A small automation firm builds test equipment to order for electronics makers. Its customers need a stand-alone flatness inspection machine beside the line. An operator lays one housing, heat sink or tray on a rest, starts a scan, and reads the flatness and a pass or reject. The part must not be touched by a probe. Part types change a few times a week, and their heights differ.

The operator stands close to the machine all shift and loads from the front, with no guard to open. A reject must show from several metres away. The room is clean and dry, and its temperature drifts by up to 5 K in a shift. Some customers will add their own nests or ask for another sensor.

| Need | Target or limit |
|---|---|
| Volume | 20 a year |
| Cost to build | €9,000 at most |
| Part | up to 270 × 160 mm, 50 mm high, 3 kg |
| Error of the flatness result | 0.03 mm at most |
| Scanning speed | 200 mm/s |
| Sensor to be carried | up to 0.5 kg |
| Part's rest above the floor | 800 to 1,050 mm |
| Space, closed up | 1,050 wide × 850 deep × 1,350 mm high |
| Foot room under the front edge | 150 mm deep |
| Mass | 110 kg at most |
| Supply | 230 V, 350 W |
| Hand on the display's upper edge | 100 N |
| Sideways knock on the measuring head | 100 N |
| Lean on the rest | 250 N |
| Hand on any adjustment | 50 N |
| Gaps beside moving parts | 25 mm for fingers (ISO 13854) |
| Emergency stop | within reach, ISO 13850 |

## Design

## What has to move, and what will hit it

A 270 × 160 mm face needs a beam travel of about 300 × 200 mm. The scan itself loads the slides little; the 100 N knock governs them. With the head fully forward, the beam is 352 mm ahead of the X guides' centre line, so the knock twists the X carriage with 35 N·m.

## Choices that set the layout

| Question | Taken | Rejected, and why |
|---|---|---|
| What moves | Sensor on two stacked slides behind the rest | A moving rest: a loose part slides at about 0.15 × 9.81 = 1.5 m/s², and the 250 N lean would bear on the slides |
| | | A gantry: a second guided side, and uprights where hands load |
| Drive | 10 mm lead ball screw, 181 N | Belt on a 20 mm pulley: 0.32 N·m / 0.010 m = 32 N, less than the knock |
| Bench top | 16 mm aluminium, 31 kg | The same plate in steel: 89 kg of the 110 kg allowed |
| Part height | Screw turned by hand | A third servo with brake and drive, for a few changes a week: the cost aim rules it out |
| Screen | Beside the stage | Above it: 1,185 mm to the raised crank + 200 mm box = 1,385 mm, over the limit |

The top is 925 × 770 mm, enough to stand under both motors. The cabinet's doors are set 220 mm behind its front edge for foot room. The bench surface is at 760 mm and the rest 152 mm above it.

## Accuracy from a map

Scraped or granite ways would strain the cost aim, so the slides' path is the datum, errors included. A granite flat is scanned on the warm machine at each shift's start, and the controller subtracts that map from every reading. The budget is 0.01 mm for the sensor's linearity, 0.01 mm for drift and 0.01 mm for repeatability. Drift is an estimate still to be tested: the aluminium Y base under its steel rails bows about 0.002 mm a kelvin, over 5 K. The three already fill the 0.03 mm, so the X base's bow and the granite's own error must be worked out before release. To make room for them, the machine needs a more linear sensor or more maps a shift.

## Two slides from one set of pieces

X and Y share motor housing, bearing cap, collar, carriage, end plate and flag. Base, cover, rails and screw differ in length or thickness, and X has one longer buffer and a post under the other. The Y base overhangs the X carriage and is 20 mm thick; the X base lies on the bench and is 10 mm.

| | X | Y |
|---|---|---|
| Travel | 300 mm | 200 mm |
| Moving mass, estimated | 10 kg | 3 kg |
| Force needed | 20 N at 2 m/s² + 20 N drag + 100 N knock = 140 N | 6 N + 20 N drag |
| Torque needed | 140 × 0.010 / (2π × 0.9) = 0.25 N·m, + 0.03 to spin the screw | under 0.1 N·m |
| Motor | 0.32 N·m rated: 181 N | the same |
| Speed | 200 / 10 = 20 rev/s, 1,200 of 3,000 rpm | the same |
| Knock on guide blocks 50 mm apart | 35 N·m / 0.05 m / 2 = 352 N each sideways, and about 230 N upright from the knock's height; rated 2.84 kN | 294 N + 25 N each sideways, about 130 N upright |

Two angular contact bearings fix each screw at the motor end; the far bearing floats. Both axes are level, so neither needs a brake to hold it at rest; how they are braked to a stop when the 48 V is cut is still open. Polyurethane buffers stand 3 mm beyond each end of travel.

## Setting the height

The sensor reads 20 to 45 mm from its window. The window can be set 20 to 75 mm above the rest, so faces up to 55 mm high can be read. An M8 × 1 screw, which locks itself, lifts a slider on a 15 mm rail inside a channelled column. Two lock screws squeeze the column's wall between their washers and a loose steel shoe, so they don't load the guide.

The arm is 8 × 65 mm in section. The knock bends it with 100 N × 227 mm = 22.7 N·m, or 33 MPa at the slider. Its end screws are the weaker place: over half the arm's thickness, 4 mm, that moment pulls each M4 with 2.8 kN. The Z guide is twisted with 100 N × 254 mm = 25 N·m, or 1.7 kN across its 15 mm rail; it is rated 6.37 kN.

## Presenting the part

The work plate is 16 mm steel, ground on both faces, on four jacks with a 0.75 mm thread to level by. Ball seats keep a tilted jack from bending it, but with four jacks the last must be set gently, or it twists the plate. Acetal stops, 15 mm high, locate the part without marking it. Inside them the beam covers 300 × 181 mm. Spare M6 threads take customers' nests.

## Pieces for twenty machines a year

No piece needs its own mould or die at this volume.

| Pieces | Material | Process and what it asks |
|---|---|---|
| Legs, rails, screen post | 6063 profile | sawn, some ends tapped; no welding |
| Bench top, X base | 6061 plate | routed; flat, worked from the faces |
| Y base, housings, bearing caps, carriages, end plates, column with its plate and cap, slider, arm, crank, post foot, lower plate | 6061 | milled; pocket corners rounded |
| Work plate | C45, nickel plated | milled, ground; stops screwed on |
| Doors, panels | DC01, powder coated | laser; doors folded |
| Covers, screen box, lid, bracket | 5052 | laser, folded |
| Backplate | 5052, bare | laser |
| Flags | stainless 304 | laser, folded |
| Fixture posts, jacks, collars; lock shoe | stainless 303 | turned; milled |
| Buffer post, crank grip; lid pillars | 6061 | turned; sawn |
| Stops, cable clamps | acetal | milled |
| Height screw; nut; keeper | 42CrMo4; bronze; brass | turned; turned; laser |
| Interface board | FR4 | etched and populated |

Motors, ball screws, rails, bearings, couplings, sensor, touchscreen, beacon, PLC, drives and switchgear are bought.

## Power and moving cables

The supplies give 240 W at 48 V and 75 W at 24 V. At 90 % efficiency that draws 315 / 0.9 = 350 W. The stop button's two contacts open a safety relay, whose contactor cuts the 48 V; the PLC and screen stay on.

The laser's cable runs over the column and through a small energy chain beside the Y slide. It then joins the Y motor, encoder and light-barrier cables in a second chain behind the X slide. Clamps beyond both ends of that chain take the strain. These cables enter the cabinet through a sealed entry in the top.

## Building and servicing

1. Bracket the cabinet frame, hang the doors, then add the front legs, which would block the screwdriver.
2. Fit the top, then build X on it and Y on X, dowelled.
3. Build the measuring head aside and dowel it on.
4. Fit the fixture and level it to the slides' motion.
5. Fit screen, beacon and stop button.
6. Wire the backplate on a bench, fit it, lay the cables, close the panels and scan the granite flat.

Each slide cover comes off after four screws and its motor's two plugs. The doors open onto the electrics.

## Check against the brief

| Target | Verdict |
|---|---|
| 20 a year | Met: no piece needs a mould or die |
| €9,000 | Not costed: to be priced before release, with the light curtain and fixed screens; served by shared slide pieces, rolled screws, hand-set height and the map |
| Part 270 × 160 × 50 mm | Met: 300 × 181 × 55 mm |
| Part 3 kg | Met: 3 × 9.81 = 29 N, against the 250 N lean below |
| Error 0.03 mm | To be tested |
| 200 mm/s | Met: 1,200 of 3,000 rpm |
| Sensor 0.5 kg | Met: bends the arm about 0.001 mm. Another sensor needs an arm tapped to its own hole pattern |
| Rest 800 to 1,050 mm | Met: 912 mm |
| Space | Met without the light curtain and fixed screens: 925 × 770 × 1,185 mm, head raised, of 1,050 × 850 × 1,350 mm. To be tested with them: the curtain's distance from the slides follows from the measured stopping time, and 850 − 770 = 80 mm of depth is left. The sensor comes within 65 mm of the front edge, so the curtain can stand at most 65 + 80 = 145 mm from it. Left to coast, X runs on for at least 10 kg × 0.2 m/s / 20 N = 0.1 s, in which a hand at 2 m/s covers 200 mm, so the slides must be braked |
| Foot room 150 mm | Met: 188 mm to the door handles |
| 110 kg | To be weighed; estimate 90 to 95 kg without the light curtain and fixed screens |
| 230 V, 350 W | To be tested: both supplies at full rated output draw the whole 350 W, and the 48 V supply's 150 % peaks would exceed it. The drives are therefore set to limit the motors to their rated torque, which covers the 0.28 N·m needed and gives 0.32 × 2π × 20 = 40 W a motor at the shaft; the draw at the inlet is still to be measured |
| 100 N on the display | To be tested at the lid's sheet round the screen; the post holds, at 16 MPa and 0.73 kN a screw |
| 100 N knock | Arm and guides hold; the arm's end screws to be tested |
| 250 N lean | Met: at the rear edge it lifts at the front jacks with 250 × 91 / 90 = 253 N, which their M5 screws hold |
| 50 N on any adjustment | To be tested: at the upper end of the travel, 50 N × 22 mm = 1.1 N·m on the crank forces the screw's foot against the thin keeper, with about 1 kN at a friction of 0.12. The keeper's bending must be worked out first, and a thicker or steel one drawn if it yields. The lock screws and jacks are still to be worked out, with the length of their key and bar |
| 25 mm for fingers | Missed in places. Over the normal strokes the Y slide and column keep 25 mm from the work plate and screen box; a runaway into the X buffer leaves about 19 mm at the screen box. The sensor passes 5 mm over the stops at its lowest setting, the moving plates run 2 mm above the slide covers, and the flags enter open light barriers |
| Emergency stop | Button within reach at the front right, 98 mm behind the edge; ISO 13850 isn't shown until the slides' braking is drawn; stopping time to be tested |
| Reject seen from several metres | To be tested: a 70 mm red beacon with buzzer stands under the screen box, and must move higher if the operator or the box hides it |

The missed finger gaps are the price of an open stage, and a rule that hands stay off it during a scan doesn't protect them. Before release the stage needs a light curtain across the loading side, which brakes the slides to a stop when a hand reaches in, and fixed screens on its other sides and above, where an arm could reach over; both add to the cost. Still to be worked out are how the slides brake when the 48 V is cut, the curtain's distance, and the screens' shape within the space allowed. The model still lacks the light curtain, the fixed screens and the braking of the slides. The other trade-off is the map at each shift's start, without which the error target can't be relied on.

design.py (build123d, millimetres) builds the pieces and their assembly, and ends with product, the parts list, where each made piece names the folder of its shop programs. Its other words: bodies: what moves as one, the first standing still; joins: how the copies of a body hold; joints: a tree, each at 0 in the pose drawn; after: joints that move first; holds_by: the pair that keeps a setting, or hand, or load; stops: copies that meet at the end of a range; couples: gears, screws, belts and cables; cables: drawn only; order: each copy with the way it comes from, and how far; show: about six seconds of the product at work; comes_out: pulls right out; carries: the load of its use; yearly: how many are made in a year; spec: the ratings, loads, sizes and flows of such a product; drives: what moves each axis; tools: tool points with their payload; unit: two parts of one bought reducer or screw. Part 1 of 4:

FILE: design.py
"""Flatness inspection machine: two stacked ball-screw slides carry a laser sensor over a levelled work plate."""

import math
from collections import defaultdict
from contextlib import contextmanager

from build123d import *


# ---------------------------------------------------------------- standards
PITCH = {3: 0.5, 4: 0.7, 5: 0.8, 6: 1, 8: 1.25}
TAP_DRILL = {3: 2.5, 4: 3.3, 5: 4.2, 6: 5, 8: 6.8}
CLEAR = {3: 3.4, 4: 4.5, 5: 5.5, 6: 6.6, 8: 9}
COUNTERBORE = {3: 6.5, 4: 7.5, 5: 9.5, 6: 11}
LEAD_IN = 0.5  # chamfer of bores, spigots and shaft ends
DOWEL_D, DOWEL_L = 4, 12  # ISO 2338
DOWEL_PRESS, DOWEL_SLIP, DOWEL_SLOT = 3.98, 4.02, 6
SLIP_FIT = 0.03
STEEL_T, PANEL_T, ALU_T = 1.21, 0.91, 1.52  # sheets; each bends at an inner radius of its thickness
BEND_GAP = 0.2  # between the walls at a folded corner
EDGE_BREAK = 0.2  # brushed onto laser-cut and sawn edges that a hand meets


def grid(across, along, x=0, y=0):
    """The four corners of a rectangle about x, y."""
    return [(x + i * across / 2, y + j * along / 2) for i in (-1, 1) for j in (-1, 1)]


def shifted(spots, by):
    return [(x + by[0], y + by[1]) for x, y in spots]


# ---------------------------------------------------------------- frame and cabinet
PROFILE, SLOT, LIP, GROOVE_W, GROOVE_SIDE, GROOVE_DEEP = 30, 8.2, 2.1, 16.5, 4.7, 9  # T-slot profile 30 x 30, slot 8
PROFILE_R, PORT_PITCH = 1.5, 23  # corner radius; the four M4 screw ports
PORTS, PORT_THREAD, LEG_THREAD = grid(PORT_PITCH, PORT_PITCH), 14, 26
BENCH_Z = 760  # height over the floor
TOP_T, TOP_STOCK = 16, 19.05  # faced on both sides, since the X slide and the fixture stand on it
TOP_W, TOP_RIGHT = 925, 435  # wide enough to stand under the X motor
TOP_D, TOP_FRONT = 770, -350  # deep enough to stand under the Y motor
FRAME_W, FRAME_D = 800, 600
CABINET_Y = -130  # the doors' face, behind the knee room
FRAME_TOP = BENCH_Z - TOP_T
LEG_L = 680
LEG_TOP = FRAME_TOP - PROFILE
LEG_X, LEG_Y, POST_Y = (FRAME_W - PROFILE) / 2, (FRAME_D - PROFILE) / 2, CABINET_Y + PROFILE / 2
SILL_Z = 210  # middle of the lower rails
CROSS_L = FRAME_W - 2 * PROFILE
KNEE_L, CABINET_L = POST_Y + LEG_Y - PROFILE, LEG_Y - POST_Y - PROFILE
KEY_HOLE, KEY_HOLES, RAIL_WIRE_HOLE = 6.5, [FRAME_D / 2 + y for y in (-LEG_Y, POST_Y, LEG_Y)], 7
END_CAP_T, END_CAP_SCREWS = 2, PORTS[:2]
BRACKET_L, BRACKET_W, BRACKET_T, BRACKET_HOLE = 35, 28, 4, 22
FOOT_D, FOOT_H, FOOT_STUD = 40, 13, 40
TOP_SCREWS = [(x, y) for x in (-235, 0, 235) for y in (-LEG_Y, LEG_Y)] + [(LEG_X, 65), (-LEG_X, 0)]  # the last is clear of the X base
TOP_SINK = 7
DOOR_W, DOOR_H, DOOR_D, DOOR_GAP, DOOR_Z = 366, 485, 10, 4, (SILL_Z + PROFILE / 2 + LEG_TOP) / 2
DOOR_X = (DOOR_W + DOOR_GAP) / 2
HINGE_X, HINGE_OUT, HINGE_APART = 369, 7, 282
HINGE_LEAF, HINGE_H, HINGE_T, HINGE_PITCH = 27, 48, 6, 28
HINGE_HOLE = LEG_X - HINGE_X
HANDLE_X, HANDLE_PITCH, HANDLE_L, HANDLE_W, HANDLE_OUT, HANDLE_GRIP = 38, 90, 110, 24, 32, 10
DOOR_HINGE_HOLES = [(HINGE_X - HINGE_HOLE - DOOR_X, a + b) for a, b in grid(HINGE_APART, HINGE_PITCH)]
DOOR_HANDLE_HOLES = [(HANDLE_X - DOOR_X, side * HANDLE_PITCH / 2) for side in (-1, 1)]
DOOR_SWING, DOOR_AJAR = 92.8, 4.5
CATCH_X, CATCH_PITCH, CATCH_H = 45, 24, 18
PANEL_H, SIDE_W = 548, FRAME_D / 2 - CABINET_Y  # side, rear and floor panels
SIDE_HOLES = grid(SIDE_W - PROFILE, 400) + [(0, z - DOOR_Z) for z in (SILL_Z, FRAME_TOP - PROFILE / 2)]
REAR_HOLES = grid(2 * LEG_X, 400) + SIDE_HOLES[4:]
FLOOR_W, FLOOR_D, FLOOR_Y = 798, 414, 92
FLOOR_HOLES = grid(2 * LEG_X, 280)
VENT_L, VENT_W, VENT_Y = 60, 4, 180
FAN_AT, FAN_S, FAN_T, FAN_FLANGE, FAN_PITCH, FILTER_T = (-200, -175), 80, 25, 4, 71.5, 6  # on the rear panel
INLET_AT, INLET_CUT, INLET_PITCH, INLET_DEEP = (320, -180), (27.5, 47.5), 40, 24  # IEC 60320 C14 with switch and fuse

# ---------------------------------------------------------------- slides
# A slide's own frame: x along the screw from the motor housing's face, z up from BASE_T under the base's top, light barriers at +y.
SLIDE_W, BASE_T, LEDGE, END_H, SKIRT = 110, 10, 30, 48.5, 39
LEDGE_FROM = 30  # the light barriers' ledge
SLIDE_H = BASE_T + END_H + ALU_T
END_W, END_T, END_CHAMFER = 106, 12, 1.5
X_STROKE, Y_STROKE = 300, 200
X_INSIDE, Y_INSIDE = 462, 320  # from the motor housing to the end plate
X_OUT, Y_OUT = 20, 100  # how far each carriage stands from its motor end
X_AT, Y_AT = (-341, 75), (-236, 271)  # the Y slide ends 25 behind the work plate, the finger gap of ISO 13854
AXIS_H = 31  # the screw's height
SCREW_D, SCREW_LEAD = 16, 10
JOURNAL_D, JOURNAL_L, JOURNAL_THREAD, DRIVE_D, DRIVE_L, TAIL_D, TAIL_L = 12, 32, 10, 10, 12, 10, 11
NUT_D, NUT_L, NUT_FLANGE, NUT_FLATS, NUT_T, NUT_PCD = 28, 57, 48, 40, 10, 38  # DIN 69051 flanged nut
NUT_FLOAT = 0.3  # the nut is tightened with the carriage at the motor end, where it has found the screw's axis
FIXED_OD, FLOAT_OD, BEARING_W = 28, 26, 8  # bearings 7001 and 6000
NUT_SCREWS = [Rot(0, 0, a) * Pos(NUT_PCD / 2, 0) for a in range(45, 360, 90)]
COLLAR_D, COLLAR_L, LOCK_NUT_FLATS, LOCK_NUT_H = 17, 8, 19, 8
HOUSING_L, HOUSING_W, HOUSING_FLANGE = 72, 84, 10
WINDOW_L, WINDOW_W, WINDOW_FLOOR, POCKET_R = 40, 34, 5, 7
CAP_S, CAP_T, CAP_PITCH, CAP_BORE, CAP_LEAD_IN = 40, 4, 28, 23, 0.3
BEARING_SUNK, CAP_SPIGOT = 1, 1.4  # the spigot is the longer, so that it clamps bearings that are 0.12 narrow
HOUSING_SCREWS, HOUSING_DOWELS = grid(42, 47, -31), [(-31, -33), (-31, 33)]
END_SCREWS, END_SINK = [(0, -41), (0, 41)], 6.5
COVER_SCREWS = [(HOUSING_FLANGE / 2 - HOUSING_L, y) for y in (-32, 32)]
SKIRT_Y, SKIRT_SCREWS = SLIDE_W / 2 - ALU_T, (28, 46)  # the cover's far end is screwed from the side, clear of the work plate
MOTOR_S, MOTOR_L, ENCODER_L, MOTOR_FLANGE = 40, 50, 20, 5
MOTOR_PILOT, MOTOR_PCD, SHAFT_D, SHAFT_L = 30, 46, 8, 25  # 40 mm servo flange
MOTOR_OUTLETS, SOCKET_OUT = (38, 60), 8  # keyed power and encoder sockets, behind the flange
ROTOR_D, ROTOR_L = 18, 28
COUPLING_D, COUPLING_L, COUPLING_X, COUPLING_SCREW = 25, 25, -46, (8.5, 3, 9)
RAIL_Y, RAIL_SEAT, RAIL_OVER = 32, 9, 100
RAIL_12 = dict(width=12, high=8, waist=10, pitch=25, top=13, gap=3, block_w=27, block_l=34.7, steel_l=21.7, holes=(15, 20), deep=3.5)
RAIL_15 = dict(width=15, high=10, waist=12.6, pitch=40, top=16, gap=4, block_w=32, block_l=58.8, steel_l=43.4, holes=(25, 25), deep=4)
RAIL_SINK, SEAT_SPARE = 4.5, 4
CARRIAGE_L, BLOCK_APART = 86, 50
KEEL_Y, KEEL_Z, BOSS_Z, SHOULDER_Z = 18, 12, 51, 37
BLOCK_Z = RAIL_SEAT + RAIL_12["top"]
WING_GAP, WING_IN, WING_OUT, WING_ROOT, WING_Z = 52, 57, 67, 19, 62
WING_Y = (WING_IN + WING_OUT) / 2
WING_SCREWS, WING_DOWELS = grid(56, 2 * WING_Y), [(0, -WING_Y), (0, WING_Y)]
HEAD_SCREWS = [WING_SCREWS[0], (-12, WING_Y), *WING_SCREWS[2:]]  # the column plate is short on one side
BLOCKS = grid(BLOCK_APART, 2 * RAIL_Y)
BLOCK_SCREWS, BLOCK_GRIP = [spot for block in BLOCKS for spot in grid(*RAIL_12["holes"], *block)], 7
OVERRUN = 3  # from the end of the travel to a buffer
BUFFER_D, BUFFER_L, BUFFER_STUD, BUFFER_Y = 10, 20, 8, 34  # gives 2.7 at full speed
BUFFER_SEAT, BUFFER_DEEP = 12, 12  # its pocket in the motor housing
LONG_BUFFER_L = 30  # at the X motor, where the beam has reached the side stop
X_HOME, Y_HOME = [buffer - BUFFER_DEEP + OVERRUN + CARRIAGE_L / 2 for buffer in (LONG_BUFFER_L, BUFFER_L)]  # the carriage's middle at the motor end
BUFFER_POST_D, BUFFER_POST_L = 14, (X_INSIDE - X_HOME - X_STROKE) - (Y_INSIDE - Y_HOME - Y_STROKE)
FLAG_W, FLAG_UP, FLAG_DOWN, FLAG_STEP, FLAG_Z, FLAG_HOLES = 30, 16, 10, 9, 29, [(-9, 10), (9, 10)]
BARRIER_Y, BARRIER_W, BARRIER_HOLES = 76.5, 13.4, [(10, -3.5), (10, 3.5)]
X_MOUNT, X_DOWELS = [(x, y) for x in range(20, 420, 130) for y in (-48, 48)], [(40, 0), (400, 0)]  # a row of screws beside each rail
PLATE_T, PLATE_W, PLATE_SINK, MOUNT_SINK = 10, 136, 4.5, 5.5  # column plate
X_CARRIAGE = (X_AT[0] + X_HOME + X_OUT, X_AT[1])
Y_CARRIAGE = (Y_AT[0], Y_AT[1] - Y_HOME - Y_OUT)
Y_BASE_T, Y_SINK = 20, 8  # the Y base overhangs the X carriage, so it is the thicker one
Y_UNDER = BASE_T - Y_BASE_T
Y_BASE_Z = BENCH_Z + WING_Z - Y_UNDER
LEAD_CLIP_Y = 76

# ---------------------------------------------------------------- energy chains
# X lies on the bench behind its slide and carries six cables; Y lies on a shelf left of its slide and carries the laser's.
CHAIN_PITCH, CHAIN_H, CHAIN_WALL, CHAIN_FLOOR = 20, 15, 3, 2.3
CHAIN_END_L, CHAIN_SCREWS = 30, [(-14, 0), (-24, 0)]
X_CHAIN_W, X_CHAIN_R, X_LINKS = 40, 28, 13
Y_CHAIN_W, Y_CHAIN_R, Y_LINKS = 10, 38, 12
X_CHAIN_FIXED, X_CHAIN_MOVING, BAND_Y = -20, Y_AT[0] + SLIDE_W / 2 + LEDGE, 210  # where the links begin and end
Y_CHAIN_AT = (-300, 190)  # both ends, at the middle of the stroke
SHELF_W, SHELF_T = 18, 5
RECESS_W, RECESS_L, RECESS_H = 52, 50, 2 * X_CHAIN_R + CHAIN_H - WING_Z  # under the Y base, for the X chain's end
CLAMP_L, CLAMP_W, CLAMP_H, CLAMP_HOLES, CLAMP_SQUEEZE = 70, 16, 11, [(0, -29), (0, 29)], 0.5
THICK_LANES, THIN_LANES, THICK, THIN = (-16, -8, 0), (7, 12, 17), 6, 3  # the band of cables in the X chain
BAND_MOVING, BAND_FIXED = -280, -90  # a clamp takes the strain beyond each end of that chain
LEAD_CLAMP = (-10, 46)  # a third holds the light barriers' leads under the Y base

# ---------------------------------------------------------------- measuring head
COLUMN_AT = (-245, 50)  # middle of its front face
PLATE_L, PLATE_AHEAD = 90, 72  # the column plate halts 31 behind the work plate
TAIL_W, TAIL_BEHIND = 20, Y_CHAIN_AT[1] - Y_CARRIAGE[1]  # its tail carries the Y chain's end
COLUMN_Z = Y_BASE_Z + WING_Z + PLATE_T
COLUMN_W, COLUMN_D, COLUMN_H, COLUMN_FOOT, CHANNEL_W, CHANNEL_D, CHANNEL_R = 54, 40, 154, 28, 40, 32, 6
COLUMN_SCREWS, COLUMN_DOWELS = grid(36, 22, 0, COLUMN_D / 2), [(x, COLUMN_D / 2) for x in (-18, 18)]
COLUMN_CAP_T, COLUMN_CAP_SCREWS = 10, [(x, (COLUMN_D + CHANNEL_D) / 2) for x in (-14, 14)]
Z_RAIL_L, Z_RAIL_MID = 120, 91
Z_DOWN, Z_UP = 48, 7  # the sensor stands 20 to 75 over the work plate, and reads parts up to 55 high
SLIDER_W, SLIDER_H, SLIDER_GRIP = 39, 65, 12.5
SLIDER_T, SLIDER_Z = CHANNEL_D - RAIL_15["top"], COLUMN_FOOT + Z_DOWN
LOCK_Y, LOCK_Z, LOCK_APART = 10.5, 28, 35  # the two lock screws ride with the slider
LOCK_SLOT_L, LOCK_SLOT_R = LOCK_APART + Z_DOWN + Z_UP + 6, 2  # in the column's right wall
LOCK_SLOT_Z = SLIDER_Z + LOCK_Z + (Z_UP - Z_DOWN) / 2
LARGE_WASHER_D, LARGE_WASHER_T = 12, 1  # ISO 7093 M4: it spans the slot and keeps a lock screw's tip within the shoe
SHOE_L, SHOE_W, SHOE_T, SHOE_R, SHOE_FLOAT, SHOE_PLAY = 44, 10, 4, 3.5, 0.5, 0.06  # it floats across the slider and fits along it
SHOE_HOLES = [(-LOCK_APART / 2, 0), (LOCK_APART / 2, 0)]
ARM_T, ARM_L, ARM_LET, ARM_SCREWS = 8, 235, 2, (10, 55)  # long enough for the beam to reach the front of the work plate
SENSOR_W, SENSOR_L, SENSOR_HOLES, BEAM_Y = 35, 75, [(7, 58), (68, 7)], 8
WINDOW_D, SENSOR_WINDOWS = 8, [(-17, BEAM_Y), (-6, BEAM_Y)]  # emitter and receiver: the ray returns along the rear stop and away from the side stop
SENSOR_BEVEL, PLUG_L = 16, 28
ROD_D, ROD_PITCH, ROD_L, ROD_END = 8, 1, 113, 6
ROD_FOOT, ROD_NECK, ROD_FLAT, ROD_FLAT_L, ROD_PLAY = 3, 5, 2.5, 10, 0.5
KEEPER_L, KEEPER_W, KEEPER_T, KEEPER_HOLES = 36, 14, 3.04, [(-13, 0), (13, 0)]
HEIGHT_NUT_D, HEIGHT_NUT_FLANGE, HEIGHT_NUT_T = 12, 15, 3
CRANK_R, CRANK_HUB, CRANK_H, CRANK_W, CRANK_T = 22, 16, 12, 10, 6
GRIP_D, GRIP_L = 7.5, 19
CLIP_AT, CLIP_REACH, CLIP_T = (-244, 126), {THIN: 9.5, THICK: 11}, 1.2  # the laser cable's clip behind the column
LASER_ARCH = [(4, -24, 180), (35, -4, 156), (47, 52, 86), (47, 72, 34)]  # its cable's way round the column
FREE_BEND = 90  # the radius at which a cable hangs free
LASER_TRAIL = (CLIP_AT[0] + 40, Y_CHAIN_AT[0])  # its way through the clip to the Y chain

# ---------------------------------------------------------------- fixture
FIXTURE_AT, FIXTURE_W, FIXTURE_D, FIXTURE_T = (-147, -180), 340, 200, 16
WORK_D = 194  # the work plate ends just behind the rear stop
POST_D, POST_H, POST_STUD, POST_THREAD, POSTS = 20, 30, 11, 16, grid(255, 162, 0, 7)
JACK_D, JACK_BASE_H, JACK_WAIST, JACK_STEM_H, JACK_THREAD, TOMMY_D = 14, 40, 14, 32, 26, 4.1
JACK_STUD, JACK_DEEP, STEM_DEEP, TOMMY_Z = 14, 18, 12, 7
JACK_PITCH, BALL_SEAT_H = 0.75, 4  # a fine thread to level by, and a ball seat so that no jack bends the plate
JACKS = grid(314, 90, 0, -42)
LOWER_Z = BENCH_Z + POST_H
WORK_Z = LOWER_Z + FIXTURE_T + JACK_BASE_H + JACK_WAIST + JACK_STEM_H + BALL_SEAT_H
LOWER_HOLES = grid(255, 40, 0, 8)
WORK_HOLES = grid(130, 35, 32, 22) + [(-109, -80), (145, -78)]  # for nests and clamps
STOP_W, STOP_H, STOP_INSET, STOP_CHAMFER = 8, 15, 8, 1
REAR_STOP_L, SIDE_STOP_L, FRONT_STOP_L = 298, 148, 30
STOPS = {REAR_STOP_L: ((20, 88), 0), SIDE_STOP_L: ((-139, 10), 90), FRONT_STOP_L: ((-139, -83), 90)}  # middle and heading

# ---------------------------------------------------------------- screen, beacon and stop button
SCREEN_POST_AT, SCREEN_POST_L = (235, 100), 174
POST_FOOT_D, POST_FOOT_T, POST_FOOT_SCREWS = 76, 12, [(-29, 0), (29, 0), (0, -29), (0, 29)]
BOX_X, BOX_FRONT, BOX_W, BOX_H, LID_D = 242, 70, 300, 200, 13
TRAY_W, TRAY_H, TRAY_D = BOX_W - 5, BOX_H - 5, 76
PILLAR_D, PILLAR_L, PILLAR_THREAD, PILLARS = 12.7, 72, 13, grid(260, 162)  # behind the lid's four screws
BOX_Z = BENCH_Z + POST_FOOT_T + SCREEN_POST_L + TRAY_H / 2
SPIDER_T, SPIDER_R, SPIDER_W, SPIDER_TOP, SPIDER_ARM, SPIDER_FOOT = 4.76, 6, 130, 40, 24, 70  # the bracket inside the box
BOX_BACK = BOX_FRONT + PILLAR_L + SPIDER_T + 2 * ALU_T
GLAND_AT, GLAND_HOLE, GLAND_THREAD, GLAND_H, GLAND_WAYS = (200, 114), 20.5, 14, 27, (-3, 3)  # M20 x 1.5
BOX_FLOOR_HOLES = [(x - BOX_X, BOX_BACK - y, CLEAR[4]) for x, y in shifted(PORTS, SCREEN_POST_AT)] + [(GLAND_AT[0] - BOX_X, BOX_BACK - GLAND_AT[1], GLAND_HOLE)]
HMI_W, HMI_H, HMI_BEZEL, HMI_DEEP, HMI_CUT, HMI_GLASS = 200, 146, 6, 28, (192, 138), (154, 88)
HMI_LAMPS, HMI_CLAMP_X = [(x, 62) for x in (-70, -60, -50)], 60
CLAMP_BEHIND, HMI_PORTS, HMI_PORT_Y = 10, (-53, -31), -20
BEACON_AT, BEACON_D, BEACON_BASE, BEACON_H, BEACON_SCREWS = (339, 98), 68, 42, 100, [(0, 22), (-19, -11), (19, -11)]
BEACON_NECK, BEACON_BEAD, BEACON_THREAD = 60, 0.8, 13
STOP_BOX_AT, STOP_BOX, STOP_BASE_H, STOP_BOX_H, STOP_WALL = (379, -252), 68, 27, 53, 2.5
STOP_COLLAR_H, STOP_HEAD_D, STOP_TRAVEL = 12, 40, 5
STOP_SCREWS, STOP_ENTRY, STOP_CABLE_X = [(-20, -27), (20, 27)], (-21, 20), 320
WIRE_HOLE = 10
BAND_HOLE, MOTOR_HOLE, SCREEN_HOLE = (-190, BAND_Y), (-352, -45), (287, 78)
GROMMET_HOLE, GROMMET_WAYS = 20, (-4, 4)  # the top is the cabinet's roof, so each hole in it is sealed or covered
ENTRY_HOLE, ENTRY_S, ENTRY_H, ENTRY_SCREWS, SEAL_D = 50, 68, 12, grid(54, 54), 58
SEAL_H, SEAL_SQUEEZE = 10, 1.5  # free height, and what the frame takes off its rim
ENTRY_BAND, ENTRY_LEADS = 8, [(x, -8) for x in (-15, -9, -3)]  # the ways of the band and of the X light barriers' leads

# ---------------------------------------------------------------- electrics
# The backplate's own frame: x to the right, y up, z toward the doors.
BACK_W, BACK_H, BACK_T, BACK_Z = 796, 330, 3.04, 520
CLINCH_HOLE, STANDOFF_HOLE, STANDOFF_L = 5.4, 4.2, 12
BACK_HOLES = grid(2 * LEG_X, 240)
DUCT_L, DUCT_W, DUCT_H, DUCT_T, DUCT_Y, DUCT_PITCH, DUCT_SCREWS = 700, 40, 60, 1.5, 120, 20, (-310, -10, 310)
DIN_X, DIN_L, DIN_W, DIN_H, DIN_T, DIN_SCREWS = 95, 380, 35, 7.5, 1, (-175, 0, 175)  # EN 60715, 35 x 7.5
DIN_UNITS = {  # place along the plate, width, height, depth
    "PLC": (-40, 95, 90, 75), "Safety relay": (20, 22.5, 100, 110), "Contactor": (60, 45, 78, 86), "Terminal block": (100, 31, 60, 48),
    "Control supply": (140, 32, 125, 102), "Drive supply": (200, 63, 125, 113), "Breaker": (260, 36, 84, 70)}
DRIVE_X, DRIVE_SIZE, DRIVE_HOLES, TAB_T = (-320, -260), (34, 118, 76), [(0, -65), (0, 65)], 2
DRIVE_PORTS = (-20, 20)
FILTER_X, FILTER_SIZE, FILTER_HOLES = 320, (44, 64, 30), [(-27, 0), (27, 0)]
BOARD_X, BOARD_W, BOARD_H, BOARD_T, BOARD_LIFT = -160, 120, 90, 1.6, STANDOFF_L - BACK_T
BOARD_HOLES = grid(BOARD_W - 10, BOARD_H - 10)
SOCKETS = {  # keyed sockets on the interface board
    "x-": (-40, 34), "x home": (-20, 34), "x+": (0, 34), "laser": (20, 34), "screen": (40, 34),
    "y-": (-40, 12), "y home": (-20, 12), "y+": (0, 12), "beacon": (20, 12), "supply": (40, 12),
    "fan": (-40, -34), "plc": (0, -34), "relay": (40, -34)}
EARTH_Y, EARTH_WAYS, EARTH_PITCH, EARTH_SCREWS, EARTH_T = -155, 15, 10, (-85, 85), 8
RING_T, RING_D, RING_REACH = 0.8, {4: 8.5, 6: 12}, {4: 18.3, 6: 21.5}
WASHER_T, WASHER_BORE, TOOTHED_T, TOOTHED_D = 0.8, {4: 4.3, 6: 6.4, 8: 8.4}, {4: 0.5, 6: 0.7, 8: 0.8}, {4: 8, 6: 11, 8: 15}
TOP_EARTH, FRAME_EARTH_Z = (0, 200), 325

RISING = (Align.CENTER, Align.CENTER, Align.MIN)
SINKING = (Align.CENTER, Align.CENTER, Align.MAX)
UP, DOWN, RIGHT, LEFT, REAR, FRONT = (0, 0, 1), (0, 0, -1), (1, 0, 0), (-1, 0, 0), (0, 1, 0), (0, -1, 0)


def at(x, y, z, out=UP, along=None):
    """A place whose z points out and whose x points along."""
    return Plane((x, y, z), x_dir=along or (REAR if out[0] else RIGHT), z_dir=out).location


def on(z, spots, out=UP):
    return [at(x, y, z, out) for x, y in spots]


def rail_holes(size, length):
    count = int(length // size["pitch"])
    return [(k - (count - 1) / 2) * size["pitch"] for k in range(count)]


def rail_screws(home, stroke):
    return [(home + stroke / 2 + x, y) for y in (-RAIL_Y, RAIL_Y) for x in rail_holes(RAIL_12, stroke + RAIL_OVER)]


def barriers(home, stroke):
    """Near limit, home and far limit; the flag reaches a limit halfway from the travel's end to the buffer."""
    reach = (FLAG_W + OVERRUN) / 2
    return [(x, BARRIER_Y) for x in (home - reach, home - reach + 25, home + stroke + reach)]


def lead_clips(home, stroke):
    """The screws of the clips that hold the far limit's lead on the ledge."""
    return [(home + stroke - back, LEAD_CLIP_Y) for back in (35, 125)]


def on_y_base(spots):
    """Spots of the machine, in the Y slide's frame."""
    return [(Y_AT[1] - y, x - Y_AT[0]) for x, y in spots]


def on_column_plate(spots):
    return shifted(spots, (-Y_CARRIAGE[0], -Y_CARRIAGE[1]))


def stop_holes(length):
    reach = length / 2 - STOP_INSET
    return (-reach, 0, reach) if length == REAR_STOP_L else (-reach, reach)


STOP_SCREW_SPOTS = [(x, y + s) if heading else (x + s, y) for length, ((x, y), heading) in STOPS.items() for s in stop_holes(length)]
Y_MOUNT, Y_DOWELS = on_y_base(shifted(WING_SCREWS, X_CARRIAGE)), on_y_base(shifted(WING_DOWELS, X_CARRIAGE))
RECESS_AT, = on_y_base([(X_CHAIN_MOVING, BAND_Y)])
Y_CHAIN_SCREWS = shifted([(y, x) for x, y in CHAIN_SCREWS], Y_CHAIN_AT)
CLIP_SCREW = (CLIP_AT[0], CLIP_AT[1] - CLIP_REACH[THICK])
BACK_M4 = ([(x, y) for x in DUCT_SCREWS for y in (-DUCT_Y, DUCT_Y)] + [(DIN_X + x, 0) for x in DIN_SCREWS] + [(x, EARTH_Y) for x in EARTH_SCREWS]
           + [spot for x in DRIVE_X for spot in shifted(DRIVE_HOLES, (x, 0))] + shifted(FILTER_HOLES, (FILTER_X, 0)))
BACK_M3 = shifted(BOARD_HOLES, (BOARD_X, 0))


# ================================================================ features
def tapped(places, m, deep=None, through=None, fine=None):
    """Threads at their major diameter; a blind one is drilled two pitches deeper."""
    with Locations(*places):
        CounterSinkHole(m / 2, m / 2 + 0.2, deep or through, 90)
        if deep:
            Cylinder((round(m - fine, 1) if fine else TAP_DRILL[m]) / 2, deep + 2 * PITCH[m], align=SINKING, mode=Mode.SUBTRACT)


def drilled(places, d, deep):
    with Locations(*places):
        Cylinder(d / 2, deep, align=SINKING, mode=Mode.SUBTRACT)


def counterbored(places, m, sink, through):
    with Locations(*places):
        CounterBoreHole(CLEAR[m] / 2, COUNTERBORE[m] / 2, sink, through)


def countersunk(places, m, through):
    """For ISO 10642 heads."""
    with Locations(*places):
        CounterSinkHole(CLEAR[m] / 2, 1.12 * m, through, 90)


def bored(places, d, deep, lead_in=LEAD_IN):
    with Locations(*places):
        CounterSinkHole(d / 2, d / 2 + lead_in, deep, 90)


def reamed_blind(places, d, deep):
    """The drill runs 1 ahead of the reamer."""
    bored(places, d, deep)
    drilled(places, round(d) - 0.2, deep + 1)


def dowel_seats(places, deep, blind=False):
    """A reamed hole for the first dowel and, for the second, a slot that points at it."""
    hole, slot = places
    (reamed_blind if blind else bored)([hole], DOWEL_SLIP, deep)
    with BuildSketch(Plane(slot.position, hole.position - slot.position, Plane(slot).z_dir)) as outline:
        RectangleRounded(DOWEL_SLOT, DOWEL_SLIP, 1.8)
    extrude(outline.sketch, -deep, mode=Mode.SUBTRACT)


def turned(*outline):
    """Revolves an outline of (radius, z) about z."""
    with BuildSketch(Plane.XZ) as half:
        Polygon(*outline, align=None)
    revolve(half.sketch, Axis.Z)


def stud_outline(m, length):
    """A threaded stud below z = 0, from its tip to the relief under the shoulder."""
    root, relief = m / 2 - 0.7 * PITCH[m], 2
    return [(0, -length), (root, -length), (m / 2, m / 2 - root - length), (m / 2, -relief), (root, -relief), (root, 0)]


def barrel_outline(d, length):
    return [(d / 2, 0), (d / 2, length - LEAD_IN), (d / 2 - LEAD_IN, length), (0, length)]


def folded_walls(span, length, deep, t, turns, ears=0):
    """Walls bent up from two opposite edges of a sheet on z = 0; ears close the corners."""
    for turn in turns:
        side = Plane(Rot(0, 0, turn) * Plane.YZ.location)
        with BuildSketch(side) as bend:
            with Locations((span / 2 - 2 * t, 2 * t)):
                Circle(2 * t)
                Circle(t, mode=Mode.SUBTRACT)
                Rectangle(2 * t, 2 * t, align=(Align.MIN, Align.MAX), mode=Mode.INTERSECT)
        extrude(bend.sketch, length / 2, both=True)
        with BuildSketch(side) as wall:
            with Locations((span / 2, 2 * t)):
                Rectangle(t, deep - 2 * t, align=(Align.MAX, Align.MIN))
        extrude(wall.sketch, length / 2 + ears, both=True)


def folded_pan(wide, high, deep, t):
    Box(wide - 4 * t, high - 4 * t, t, align=RISING)
    folded_walls(high, wide - 4 * t, deep, t, (0, 180), t - BEND_GAP)
    folded_walls(wide, high - 4 * t, deep, t, (90, 270), t - BEND_GAP)


def break_outlines(piece):
    """Breaks the outer edges of the lowest and the highest face."""
    faces = piece.faces().sort_by(Axis.Z)
    chamfer(faces[0].outer_wire().edges() + faces[-1].outer_wire().edges(), EDGE_BREAK)


def break_rims(piece, t):
    """Breaks both edges of the cut faces of a folded sheet's walls."""
    def across(edge):
        return abs(edge.length - t) < 0.01

    rims = piece.faces().filter_by(GeomType.PLANE).filter_by(lambda face: face.center().Z > 3 * t and any(map(across, face.edges())))
    chamfer([edge for edge in rims.edges() if not across(edge)], EDGE_BREAK)


# ================================================================ frame and cabinet
def profile_section():
    face, floor = PROFILE / 2, GROOVE_W / 2 - (GROOVE_DEEP - GROOVE_SIDE)
    half = [(face, SLOT / 2), (face - LIP, SLOT / 2), (face - LIP, GROOVE_W / 2), (face - GROOVE_SIDE, GROOVE_W / 2), (face - GROOVE_DEEP, floor)]
    with BuildSketch() as section:
        RectangleRounded(PROFILE, PROFILE, PROFILE_R)
        with PolarLocations(0, 4):
            Polygon(*half, *[(x, -y) for x, y in reversed(half)], align=None, mode=Mode.SUBTRACT)
        Circle(TAP_DRILL[8] / 2, mode=Mode.SUBTRACT)
        with GridLocations(PORT_PITCH, PORT_PITCH, 2, 2):
            Circle(TAP_DRILL[4] / 2, mode=Mode.SUBTRACT)
    return section.sketch


def make_leg():
    with BuildPart() as leg:
        extrude(profile_section(), LEG_L)
        break_outlines(leg)
        drilled([at(0, 0, LEG_L), at(0, 0, 0, DOWN)], 8, LEG_THREAD)  # M8 for the end screw and the foot
    return leg.part


def make_top_side_rail():
    with BuildPart() as rail:
        extrude(profile_section(), FRAME_D)
        drilled([at(PROFILE / 2, 0, z, RIGHT) for z in KEY_HOLES], KEY_HOLE, PROFILE)  # the key's way to the end screws
        drilled(on(0, END_CAP_SCREWS, DOWN), 4, PORT_THREAD)  # tapped M4
    return rail.part


def make_cross_rail():
    with BuildPart() as rail:
        extrude(profile_section(), CROSS_L)
    return rail.part


def make_door_head_rail():
    with BuildPart() as rail:
        extrude(profile_section(), CROSS_L)
        drilled([at(PROFILE / 2, 0, CROSS_L / 2 + STOP_CABLE_X, RIGHT)], RAIL_WIRE_HOLE, PROFILE)  # for the stop button's cable
    return rail.part


def make_knee_rail():
    with BuildPart() as rail:
        extrude(profile_section(), KNEE_L)
    return rail.part


def make_cabinet_rail():
    with BuildPart() as rail:
        extrude(profile_section(), CABINET_L)
    return rail.part


def make_bench_top():
    with BuildPart() as top:
        with BuildSketch():
            with Locations((TOP_RIGHT - TOP_W / 2, TOP_FRONT + TOP_D / 2)):
                RectangleRounded(TOP_W, TOP_D, 3)
        extrude(amount=-TOP_T)
        counterbored(on(0, TOP_SCREWS), 6, TOP_SINK, TOP_T)
        tapped(on(0, shifted(X_MOUNT, X_AT) + shifted(POST_FOOT_SCREWS, SCREEN_POST_AT)), 5, 11)
        tapped(on(0, shifted(STOP_SCREWS, STOP_BOX_AT) + shifted(CLAMP_HOLES, (BAND_FIXED, BAND_Y)) + shifted(ENTRY_SCREWS, BAND_HOLE)), 4, 11)
        tapped(on(0, shifted(CHAIN_SCREWS, (X_CHAIN_FIXED, BAND_Y))), 3, 7)
        reamed_blind(on(0, shifted(X_DOWELS, X_AT)), DOWEL_PRESS, DOWEL_L / 2)
        drilled(on(0, shifted(POSTS, FIXTURE_AT)), CLEAR[8], TOP_T)
        drilled(on(0, shifted(BEACON_SCREWS, BEACON_AT)), CLEAR[4], TOP_T)
        bored(on(0, [BEACON_AT, *shifted([STOP_ENTRY], STOP_BOX_AT)]), WIRE_HOLE, TOP_T)
        bored(on(0, [MOTOR_HOLE, SCREEN_HOLE]), GROMMET_HOLE, TOP_T)
        bored(on(0, [BAND_HOLE]), ENTRY_HOLE, TOP_T)
        tapped(on(-TOP_T, [TOP_EARTH], DOWN), 4, 9)  # earth point, masked for anodising
    return top.part


def make_door():
    """Its face lies on z = 0, the hinge side at +x."""
    with BuildPart() as door:
        folded_pan(DOOR_W, DOOR_H, DOOR_D, STEEL_T)
        drilled(on(STEEL_T, DOOR_HINGE_HOLES), CLEAR[5], STEEL_T)
        drilled(on(STEEL_T, DOOR_HANDLE_HOLES), CLEAR[6], STEEL_T)
    return door.part


def make_side_panel():
    with BuildPart() as panel:
        with BuildSketch():
            RectangleRounded(SIDE_W, PANEL_H, 2)
            with Locations(*SIDE_HOLES):
                Circle(CLEAR[5] / 2, mode=Mode.SUBTRACT)
            with Locations((0, VENT_Y)), GridLocations(2.5 * VENT_W, 0, 14, 1):  # the cooling air leaves here
                SlotOverall(VENT_L, VENT_W, rotation=90, mode=Mode.SUBTRACT)
        extrude(amount=PANEL_T)
        break_outlines(panel)
        openings = panel.faces().sort_by(Axis.Z)[0].inner_wires()
        chamfer(openings.group_by(SortBy.LENGTH)[-1].edges(), EDGE_BREAK)  # the vents, on the outside
    return panel.part


def make_rear_panel():
    with BuildPart() as panel:
        with BuildSketch():
            RectangleRounded(FRAME_W, PANEL_H, 2)
            with Locations(*REAR_HOLES):
                Circle(CLEAR[5] / 2, mode=Mode.SUBTRACT)
            with Locations(FAN_AT):
                with GridLocations(FAN_PITCH, FAN_PITCH, 2, 2):
                    Circle(CLEAR[4] / 2, mode=Mode.SUBTRACT)
                with GridLocations(1.5 * VENT_W, 0, 10, 1):
                    SlotOverall(VENT_L, VENT_W, rotation=90, mode=Mode.SUBTRACT)
            with Locations(INLET_AT):
                RectangleRounded(*INLET_CUT, 1.5, mode=Mode.SUBTRACT)
                with GridLocations(INLET_PITCH, 0, 2, 1):
                    Circle(CLEAR[3] / 2, mode=Mode.SUBTRACT)
        extrude(amount=PANEL_T)
        break_outlines(panel)
    return panel.part


def make_floor_panel():
    with BuildPart() as panel:
        with BuildSketch():
            Rectangle(FLOOR_W, FLOOR_D)
            with Locations(*[(x, y - FLOOR_Y) for x in (-LEG_X, LEG_X) for y in (POST_Y, LEG_Y)]):
                RectangleRounded(PROFILE + 2, PROFILE + 2, 1, mode=Mode.SUBTRACT)
            with Locations(*FLOOR_HOLES):
                Circle(CLEAR[5] / 2, mode=Mode.SUBTRACT)
        extrude(amount=PANEL_T)
    return panel.part


def make_backplate():
    with BuildPart() as plate:
        with BuildSketch():
            RectangleRounded(BACK_W, BACK_H, 3)
        extrude(amount=-BACK_T)
        drilled(on(0, BACK_HOLES), CLEAR[5], BACK_T)
        drilled(on(0, BACK_M4), CLINCH_HOLE, BACK_T)
        drilled(on(0, BACK_M3), STANDOFF_HOLE, BACK_T)
    return plate.part


def make_interface_board():
    with BuildPart() as board:
        Box(BOARD_W, BOARD_H, BOARD_T, align=RISING)
        drilled(on(BOARD_T, BOARD_HOLES), 3.2, BOARD_T)
    return board.part


# ================================================================ slides
def slide_base(home, stroke, inside, thick):
    """What both bases have; the threads go through the thin one and end blind in the thick one."""
    with BuildSketch(Plane.XY.offset(BASE_T)) as plan:
        with Locations((inside + END_T, -SLIDE_W / 2)):
            Rectangle(inside + END_T + HOUSING_L, SLIDE_W, align=(Align.MAX, Align.MIN))
            Rectangle(inside + END_T - LEDGE_FROM, SLIDE_W + LEDGE, align=(Align.MAX, Align.MIN))
        fillet(plan.vertices().sort_by_distance((LEDGE_FROM, SLIDE_W / 2))[0], POCKET_R)
    extrude(plan.sketch, -thick)
    with BuildSketch(Plane.XY.offset(BASE_T)) as seats:  # of the rails; the inner edges are the datums
        with Locations((home + stroke / 2, 0)), GridLocations(0, 2 * RAIL_Y + SEAT_SPARE, 1, 2):
            RectangleRounded(stroke + RAIL_OVER + 2 * SEAT_SPARE, RAIL_12["width"] + SEAT_SPARE, 3.5)
    extrude(seats.sketch, RAIL_SEAT - BASE_T, mode=Mode.SUBTRACT)
    for z, m, deep, spots in ((RAIL_SEAT, 3, 6, rail_screws(home, stroke)),
                              (BASE_T, 3, 6, [spot for barrier in barriers(home, stroke) for spot in shifted(BARRIER_HOLES, barrier)]),
                              (BASE_T, 4, 10, [*HOUSING_SCREWS, *shifted(END_SCREWS, (inside + END_T / 2, 0)), *lead_clips(home, stroke)])):
        tapped(on(z, spots), m, deep if thick > BASE_T else None, through=z)


def make_x_base():
    with BuildPart() as base:
        slide_base(X_HOME, X_STROKE, X_INSIDE, BASE_T)
        counterbored(on(BASE_T, X_MOUNT), 5, MOUNT_SINK, BASE_T)
        bored(on(BASE_T, HOUSING_DOWELS), DOWEL_PRESS, BASE_T)
        dowel_seats(on(BASE_T, X_DOWELS), BASE_T)
    return base.part


def make_y_base():
    """It lies straight on the wings of the X carriage."""
    with BuildPart() as base:
        slide_base(Y_HOME, Y_STROKE, Y_INSIDE, Y_BASE_T)
        with Locations((-HOUSING_L, -SLIDE_W / 2, Y_UNDER)):  # the Y chain's shelf
            Box(HOUSING_L + Y_INSIDE + END_T, SHELF_W, SHELF_T, align=(Align.MIN, Align.MAX, Align.MIN))
        with BuildSketch(Plane.XY.offset(Y_UNDER)):
            with Locations(RECESS_AT):
                RectangleRounded(RECESS_W, 2 * RECESS_L, POCKET_R)
        extrude(amount=RECESS_H, mode=Mode.SUBTRACT)
        counterbored(on(BASE_T, Y_MOUNT), 4, Y_SINK, Y_BASE_T)
        reamed_blind(on(BASE_T, HOUSING_DOWELS), DOWEL_PRESS, DOWEL_L / 2)
        dowel_seats(on(Y_UNDER, Y_DOWELS, DOWN), DOWEL_L / 2 + 1, blind=True)
        tapped(on(Y_UNDER, on_y_base(shifted(CLAMP_HOLES, (BAND_MOVING, BAND_Y))) + shifted([(y, x) for x, y in CLAMP_HOLES], LEAD_CLAMP), DOWN), 4, 10)
        tapped(on(Y_UNDER + RECESS_H, on_y_base(shifted(CHAIN_SCREWS, (X_CHAIN_MOVING, BAND_Y))), DOWN), 3, 7)
        tapped(on(Y_UNDER + SHELF_T, on_y_base(Y_CHAIN_SCREWS)), 3, through=SHELF_T)
    return base.part


def slide_cover(inside):
    """Upside down: its top lies on z = 0. Unscrewed, it slides out through the carriage and over the motor."""
    length = HOUSING_L + inside + END_T
    with BuildPart() as cover:
        Box(length, SLIDE_W - 4 * ALU_T, ALU_T, align=RISING)
        folded_walls(SLIDE_W, length, SKIRT, ALU_T, (0, 180))
        break_rims(cover, ALU_T)
        drilled(on(ALU_T, shifted(COVER_SCREWS, (HOUSING_L - length / 2, 0))), CLEAR[3], ALU_T)
        drilled([at((length - END_T) / 2, -SLIDE_W / 2, SLIDE_H - z, FRONT) for z in SKIRT_SCREWS], CLEAR[3], ALU_T)
    return cover.part


def make_x_cover():
    return slide_cover(X_INSIDE)


def make_y_cover():
    return slide_cover(Y_INSIDE)


def make_motor_housing():
    axis = AXIS_H - BASE_T
    with BuildPart() as housing:
        with BuildSketch() as plan:
            with Locations((-HOUSING_L, 0)):
                Rectangle(HOUSING_L, HOUSING_W, align=(Align.MIN, Align.CENTER))
                Rectangle(HOUSING_FLANGE, END_W, align=(Align.MIN, Align.CENTER))
            fillet(plan.vertices().group_by(Axis.X)[1].sort_by(Axis.Y)[1:3], POCKET_R)
        extrude(amount=END_H)
        chamfer(housing.edges().group_by(Axis.Z)[-1].filter_by(lambda e: abs(e.center().Y) > END_W / 2 - 0.1), END_CHAMFER)
        with BuildSketch(Plane.XY.offset(WINDOW_FLOOR)):  # room for lock nut and coupling
            with Locations((HOUSING_FLANGE - HOUSING_L + WINDOW_L / 2, 0)):
                RectangleRounded(WINDOW_L, WINDOW_W, POCKET_R)
        extrude(amount=END_H, mode=Mode.SUBTRACT)
        screw_side, motor_side = at(0, 0, axis, RIGHT), at(-HOUSING_L, 0, axis, LEFT)
        bored([screw_side], FIXED_OD, BEARING_SUNK + 2 * BEARING_W)
        drilled([screw_side], CAP_BORE, HOUSING_L / 3)
        tapped([screw_side * spot for spot in on(0, grid(CAP_PITCH, CAP_PITCH))], 4, 10)
        drilled([at(0, BUFFER_Y, axis, RIGHT)], BUFFER_SEAT, BUFFER_DEEP)
        tapped([at(-BUFFER_DEEP, BUFFER_Y, axis, RIGHT)], 4, BUFFER_STUD + 2)
        bored([motor_side], MOTOR_PILOT + SLIP_FIT, HOUSING_FLANGE + 3)
        tapped([motor_side * Rot(0, 0, a) * Pos(MOTOR_PCD / 2, 0) for a in (135, 315)], 4, 9)
        counterbored(on(END_H, HOUSING_SCREWS), 4, END_SINK, END_H)
        tapped(on(END_H, COVER_SCREWS), 3, 8)
        dowel_seats(on(0, HOUSING_DOWELS, DOWN), DOWEL_L / 2 + 1, blind=True)
    return housing.part


def make_end_plate():
    axis = AXIS_H - BASE_T
    with BuildPart() as plate:
        with Locations((0, SKIRT_Y, 0)):
            Box(END_T, END_W, END_H, align=(Align.CENTER, Align.MAX, Align.MIN))
        chamfer(plate.edges().filter_by(Axis.X).group_by(Axis.Z)[-1], END_CHAMFER)
        bored([at(-END_T / 2, 0, axis, LEFT)], FLOAT_OD + 0.02, END_T)  # the outer ring may slide
        tapped([at(-END_T / 2, BUFFER_Y, axis, LEFT)], 4, through=END_T)
        counterbored(on(END_H, END_SCREWS), 4, END_SINK, END_H)
        tapped([at(0, SKIRT_Y, z - BASE_T, REAR) for z in SKIRT_SCREWS], 3, 6)
    return plate.part


def make_bearing_cap():
    with BuildPart() as cap:
        with BuildSketch():
            RectangleRounded(CAP_S, CAP_S, 3)
        extrude(amount=CAP_T)
        Cylinder(FIXED_OD / 2 - 0.1, CAP_SPIGOT, align=SINKING)  # bears on the outer rings
        chamfer(cap.edges().sort_by(Axis.Z)[0], CAP_LEAD_IN)
        bored([at(0, 0, CAP_T)], CAP_BORE, CAP_T + CAP_SPIGOT)
        countersunk(on(CAP_T, grid(CAP_PITCH, CAP_PITCH)), 4, CAP_T)
    return cap.part


def make_bearing_collar():
    with BuildPart() as collar:
        turned((0, 0), *barrel_outline(COLLAR_D, COLLAR_L))
        bored([at(0, 0, COLLAR_L)], JOURNAL_D + SLIP_FIT, COLLAR_L, LEAD_IN / 2)
    return collar.part


def make_carriage():
    """The wings dip under the cover's skirts and rise outside them."""
    datum = RAIL_Y + RAIL_12["block_w"] / 2

    def half(side, relief):
        outline = [(KEEL_Y, KEEL_Z), (KEEL_Y, BLOCK_Z), (datum + relief, BLOCK_Z), (datum + relief, KEEL_Z), (WING_OUT, KEEL_Z), (WING_OUT, WING_Z), (WING_IN, WING_Z),
                   (WING_IN, WING_ROOT), (WING_GAP, WING_ROOT), (WING_GAP, SHOULDER_Z), (KEEL_Y, SHOULDER_Z), (KEEL_Y, BOSS_Z)]
        return [(side * y, z) for y, z in outline][::side]

    with BuildPart() as carriage:
        with BuildSketch(Plane.YZ):
            Polygon(*half(1, 0.5), *half(-1, 0), align=None)  # only one row of blocks meets an edge
        extrude(amount=CARRIAGE_L / 2, both=True)
        nut_face = at(CARRIAGE_L / 2, 0, AXIS_H, RIGHT)
        bored([nut_face], NUT_D + NUT_FLOAT, NUT_L - NUT_T + 1)
        drilled([nut_face], SCREW_D + 4, CARRIAGE_L)
        tapped([nut_face * spot for spot in NUT_SCREWS], 5, 12)
        counterbored(on(SHOULDER_Z, BLOCK_SCREWS), 3, SHOULDER_Z - BLOCK_Z - BLOCK_GRIP, SHOULDER_Z - BLOCK_Z)
        tapped(on(WING_Z, sorted({*WING_SCREWS, *HEAD_SCREWS})), 4, 9)
        reamed_blind(on(WING_Z, WING_DOWELS), DOWEL_PRESS, DOWEL_L / 2)
        tapped([at(x, WING_OUT, FLAG_Z + z, REAR) for x, z in FLAG_HOLES], 3, 6)
    return carriage.part


def make_flag():
    t = STEEL_T
    with BuildPart() as flag:
        with BuildSketch(Plane.YZ) as side:
            Polygon((FLAG_UP, t), (t, t), (t, FLAG_STEP + t), (-FLAG_DOWN, FLAG_STEP + t), (-FLAG_DOWN, FLAG_STEP), (0, FLAG_STEP), (0, 0), (FLAG_UP, 0), align=None)
            for corner, radius in (((t, t), t), ((0, FLAG_STEP), t), ((0, 0), 2 * t), ((t, FLAG_STEP + t), 2 * t)):
                fillet(side.vertices().sort_by_distance(corner)[0], radius)
        extrude(amount=FLAG_W / 2, both=True)
        drilled(on(t, FLAG_HOLES), CLEAR[3], t)
    return flag.part


def make_buffer_post():
    """Ends the X travel while a finger still has room between the column and the screen box"""
    with BuildPart() as post:
        turned(*stud_outline(4, END_T - 2), *barrel_outline(BUFFER_POST_D, BUFFER_POST_L))
        tapped([at(0, 0, BUFFER_POST_L)], 4, BUFFER_STUD + 2)
    return post.part


def make_cable_clamp():
    with BuildPart() as clamp:
        with BuildSketch():
            RectangleRounded(CLAMP_W, CLAMP_L, 2)
        extrude(amount=CLAMP_H)
        for lanes, d in ((THICK_LANES, THICK), (THIN_LANES, THIN)):  # wider and shallower than the cables, which it squeezes
            with Locations(*[(0, y) for y in lanes]):
                Box(CLAMP_W, d + CLAMP_SQUEEZE, d - CLAMP_SQUEEZE, align=RISING, mode=Mode.SUBTRACT)
        drilled(on(CLAMP_H, CLAMP_HOLES), CLEAR[4], CLAMP_H)
    return clamp.part

# ================================================================ measuring head
def make_column_plate():
    with BuildPart() as plate:
        with BuildSketch() as plan:
            with Locations((-PLATE_W / 2, -PLATE_AHEAD)):
                Rectangle(PLATE_W, PLATE_L, align=Align.MIN)
                Rectangle(TAIL_W, PLATE_AHEAD + TAIL_BEHIND, align=Align.MIN)
            fillet(plan.vertices().sort_by_distance((TAIL_W - PLATE_W / 2, PLATE_L - PLATE_AHEAD))[0], POCKET_R)
        extrude(amount=PLATE_T)
        counterbored(on(PLATE_T, [(y, -x) for x, y in HEAD_SCREWS]), 4, PLATE_SINK, PLATE_T)
        dowel_seats(on(0, [(y, x) for x, y in WING_DOWELS], DOWN), PLATE_T)
        counterbored(on(0, on_column_plate(shifted(COLUMN_SCREWS, COLUMN_AT)), DOWN), 5, MOUNT_SINK, PLATE_T)
        bored(on(PLATE_T, on_column_plate(shifted(COLUMN_DOWELS, COLUMN_AT))), DOWEL_PRESS, PLATE_T)
        tapped(on(PLATE_T, on_column_plate([CLIP_SCREW])), 4, through=PLATE_T)
        tapped(on(PLATE_T, on_column_plate(Y_CHAIN_SCREWS)), 3, through=PLATE_T)
    return plate.part


def make_column():
    with BuildPart() as column:
        Box(COLUMN_W, COLUMN_D, COLUMN_H, align=(Align.CENTER, Align.MIN, Align.MIN))
        with BuildSketch(Plane.XZ):  # the channel, open at the top
            with Locations((0, COLUMN_FOOT)):
                RectangleRounded(CHANNEL_W, COLUMN_H, CHANNEL_R, align=(Align.CENTER, Align.MIN))
        extrude(amount=-CHANNEL_D, mode=Mode.SUBTRACT)
        tapped([at(0, CHANNEL_D, Z_RAIL_MID + z, FRONT) for z in rail_holes(RAIL_15, Z_RAIL_L)], 3, through=COLUMN_D - CHANNEL_D)
        with BuildSketch(at(COLUMN_W / 2, LOCK_Y, LOCK_SLOT_Z, RIGHT, UP)):
            RectangleRounded(LOCK_SLOT_L, CLEAR[4], LOCK_SLOT_R)
        extrude(amount=-COLUMN_W / 2, mode=Mode.SUBTRACT)
        tapped(on(COLUMN_H, COLUMN_CAP_SCREWS), 4, 11)
        tapped(on(0, COLUMN_SCREWS, DOWN), 5, 10)
        dowel_seats(on(0, COLUMN_DOWELS, DOWN), DOWEL_L / 2 + 1, blind=True)
    return column.part


def make_column_cap():
    with BuildPart() as cap:
        Box(COLUMN_W, COLUMN_D, COLUMN_CAP_T, align=(Align.CENTER, Align.MIN, Align.MIN))
        bored([at(0, SLIDER_T / 2, COLUMN_CAP_T)], HEIGHT_NUT_D + SLIP_FIT, COLUMN_CAP_T)
        drilled(on(COLUMN_CAP_T, COLUMN_CAP_SCREWS), CLEAR[4], COLUMN_CAP_T)
    return cap.part


def make_slider():
    with BuildPart() as slider:
        Box(SLIDER_W, SLIDER_T, SLIDER_H, align=(Align.CENTER, Align.MIN, Align.MIN))
        fillet(slider.edges().filter_by(Axis.Y).group_by(Axis.Z)[0], CHANNEL_R)
        Box(ARM_T + 0.2, ARM_LET, SLIDER_H, align=Align.MIN, mode=Mode.SUBTRACT)  # the groove that squares the arm
        with BuildSketch(Plane.YZ.offset(CHANNEL_W / 2 - SHOE_T - SHOE_FLOAT)):  # the lock shoe's pocket, open to the back
            with Locations((LOCK_Y - SHOE_W / 2 - SHOE_FLOAT, LOCK_Z)):
                RectangleRounded(SLIDER_T, SHOE_L, SHOE_R, align=(Align.MIN, Align.CENTER))
        extrude(amount=SHOE_T + SHOE_FLOAT, mode=Mode.SUBTRACT)
        counterbored([at(x, 0, z, FRONT) for x, z in grid(*RAIL_15["holes"], 0, SLIDER_H / 2)], 3, SLIDER_T - SLIDER_GRIP, SLIDER_T)
        counterbored([at(ARM_T / 2, SLIDER_T, z, REAR) for z in ARM_SCREWS], 4, PLATE_SINK, SLIDER_T)
        bored([at(0, SLIDER_T / 2, SLIDER_H)], ROD_D + ROD_PLAY, ROD_FOOT + ROD_PLAY / 2)
        tapped(on(SLIDER_H, shifted(KEEPER_HOLES, (0, SLIDER_T / 2))), 3, 7)
    return slider.part


def make_lock_shoe():
    """The lock screws squeeze the column's wall between it and their washers, so none of their force reaches the guide."""
    with BuildPart() as shoe:
        with BuildSketch():
            RectangleRounded(SHOE_L - SHOE_PLAY, SHOE_W, SHOE_R)
        extrude(amount=-SHOE_T)
        tapped(on(0, SHOE_HOLES), 4, through=SHOE_T)
    return shoe.part


def make_arm():
    with BuildPart() as arm:
        Box(ARM_T, ARM_L + ARM_LET, SLIDER_H, align=Align.MIN)
        tapped([at(ARM_T / 2, ARM_L + ARM_LET, z, REAR) for z in ARM_SCREWS], 4, 12)
        tapped([at(0, y, z, LEFT) for y, z in SENSOR_HOLES], 4, through=ARM_T)
    return arm.part


def make_keeper():
    with BuildPart() as keeper:
        with BuildSketch():
            RectangleRounded(KEEPER_L, KEEPER_W, 2)
            with Locations((0, KEEPER_W / 2)):
                SlotCenterToCenter(KEEPER_W, ROD_NECK + ROD_PLAY, rotation=90, mode=Mode.SUBTRACT)
        extrude(amount=KEEPER_T)
        drilled(on(KEEPER_T, KEEPER_HOLES), CLEAR[3], KEEPER_T)
    return keeper.part


def make_height_screw():
    """M8 x 1, which locks itself; the slider hangs on its foot, and its weight takes up the play."""
    r, end, neck_top, shoulder = ROD_D / 2, ROD_END / 2 - 0.01, ROD_FOOT + KEEPER_T + ROD_PLAY, ROD_L - CRANK_H
    with BuildPart() as rod:
        turned((0, 0), (r - LEAD_IN, 0), (r, LEAD_IN), (r, ROD_FOOT), (ROD_NECK / 2, ROD_FOOT), (ROD_NECK / 2, neck_top), (r, neck_top),
               (r, shoulder - 0.7), (r - 0.7, shoulder), (end, shoulder), (end, ROD_L - LEAD_IN), (end - LEAD_IN, ROD_L), (0, ROD_L))
        with Locations((0, ROD_FLAT, ROD_L)):  # flat for the crank's set screw
            Box(ROD_END, 1, ROD_FLAT_L, align=(Align.CENTER, Align.MIN, Align.MAX), mode=Mode.SUBTRACT)
    return rod.part


def make_height_nut():
    """Its flange carries the head; retaining compound holds it against turning and lifting."""
    r = (HEIGHT_NUT_D - SLIP_FIT) / 2
    with BuildPart() as nut:
        turned((0, -COLUMN_CAP_T), (r - LEAD_IN, -COLUMN_CAP_T), (r, LEAD_IN - COLUMN_CAP_T), (r, 0), *barrel_outline(HEIGHT_NUT_FLANGE, HEIGHT_NUT_T))
        tapped([at(0, 0, -COLUMN_CAP_T, DOWN)], ROD_D, through=COLUMN_CAP_T + HEIGHT_NUT_T)
    return nut.part


def make_crank():
    with BuildPart() as crank:
        Cylinder(CRANK_HUB / 2, CRANK_H, align=RISING)
        with BuildSketch(Plane.XY.offset(CRANK_H)) as web:
            Circle(CRANK_HUB / 2)
            with Locations((0, -CRANK_R / 2)):
                SlotCenterToCenter(CRANK_R, CRANK_W, rotation=90)
            fillet(web.vertices().filter_by(lambda v: -CRANK_HUB / 2 < v.Y < -1), 4)
        extrude(amount=-CRANK_T)
        bored([at(0, 0, 0, DOWN)], ROD_END + 0.02, CRANK_H)
        tapped([at(0, -CRANK_R, CRANK_H)], 4, through=CRANK_T)
        drilled([at(0, CRANK_HUB / 2, CRANK_H / 2, REAR)], 3, CRANK_HUB / 2)  # tapped M3
    return crank.part


def make_crank_grip():
    """A sleeve on a steel screw, which takes the hand's force."""
    with BuildPart() as grip:
        Cylinder(GRIP_D / 2, GRIP_L, align=RISING)
        bored([at(0, 0, GRIP_L)], 4.1, GRIP_L, 0.2)
    return grip.part


# ================================================================ fixture
def make_fixture_post():
    """Upside down: the stud goes up into the lower plate."""
    with BuildPart() as post:
        turned(*stud_outline(6, POST_STUD), *barrel_outline(POST_D, POST_H))
        tapped([at(0, 0, POST_H)], 8, POST_THREAD)
        drilled([at(POST_D / 2, 0, TOMMY_Z, RIGHT)], TOMMY_D, POST_D)  # for a tommy bar
    return post.part
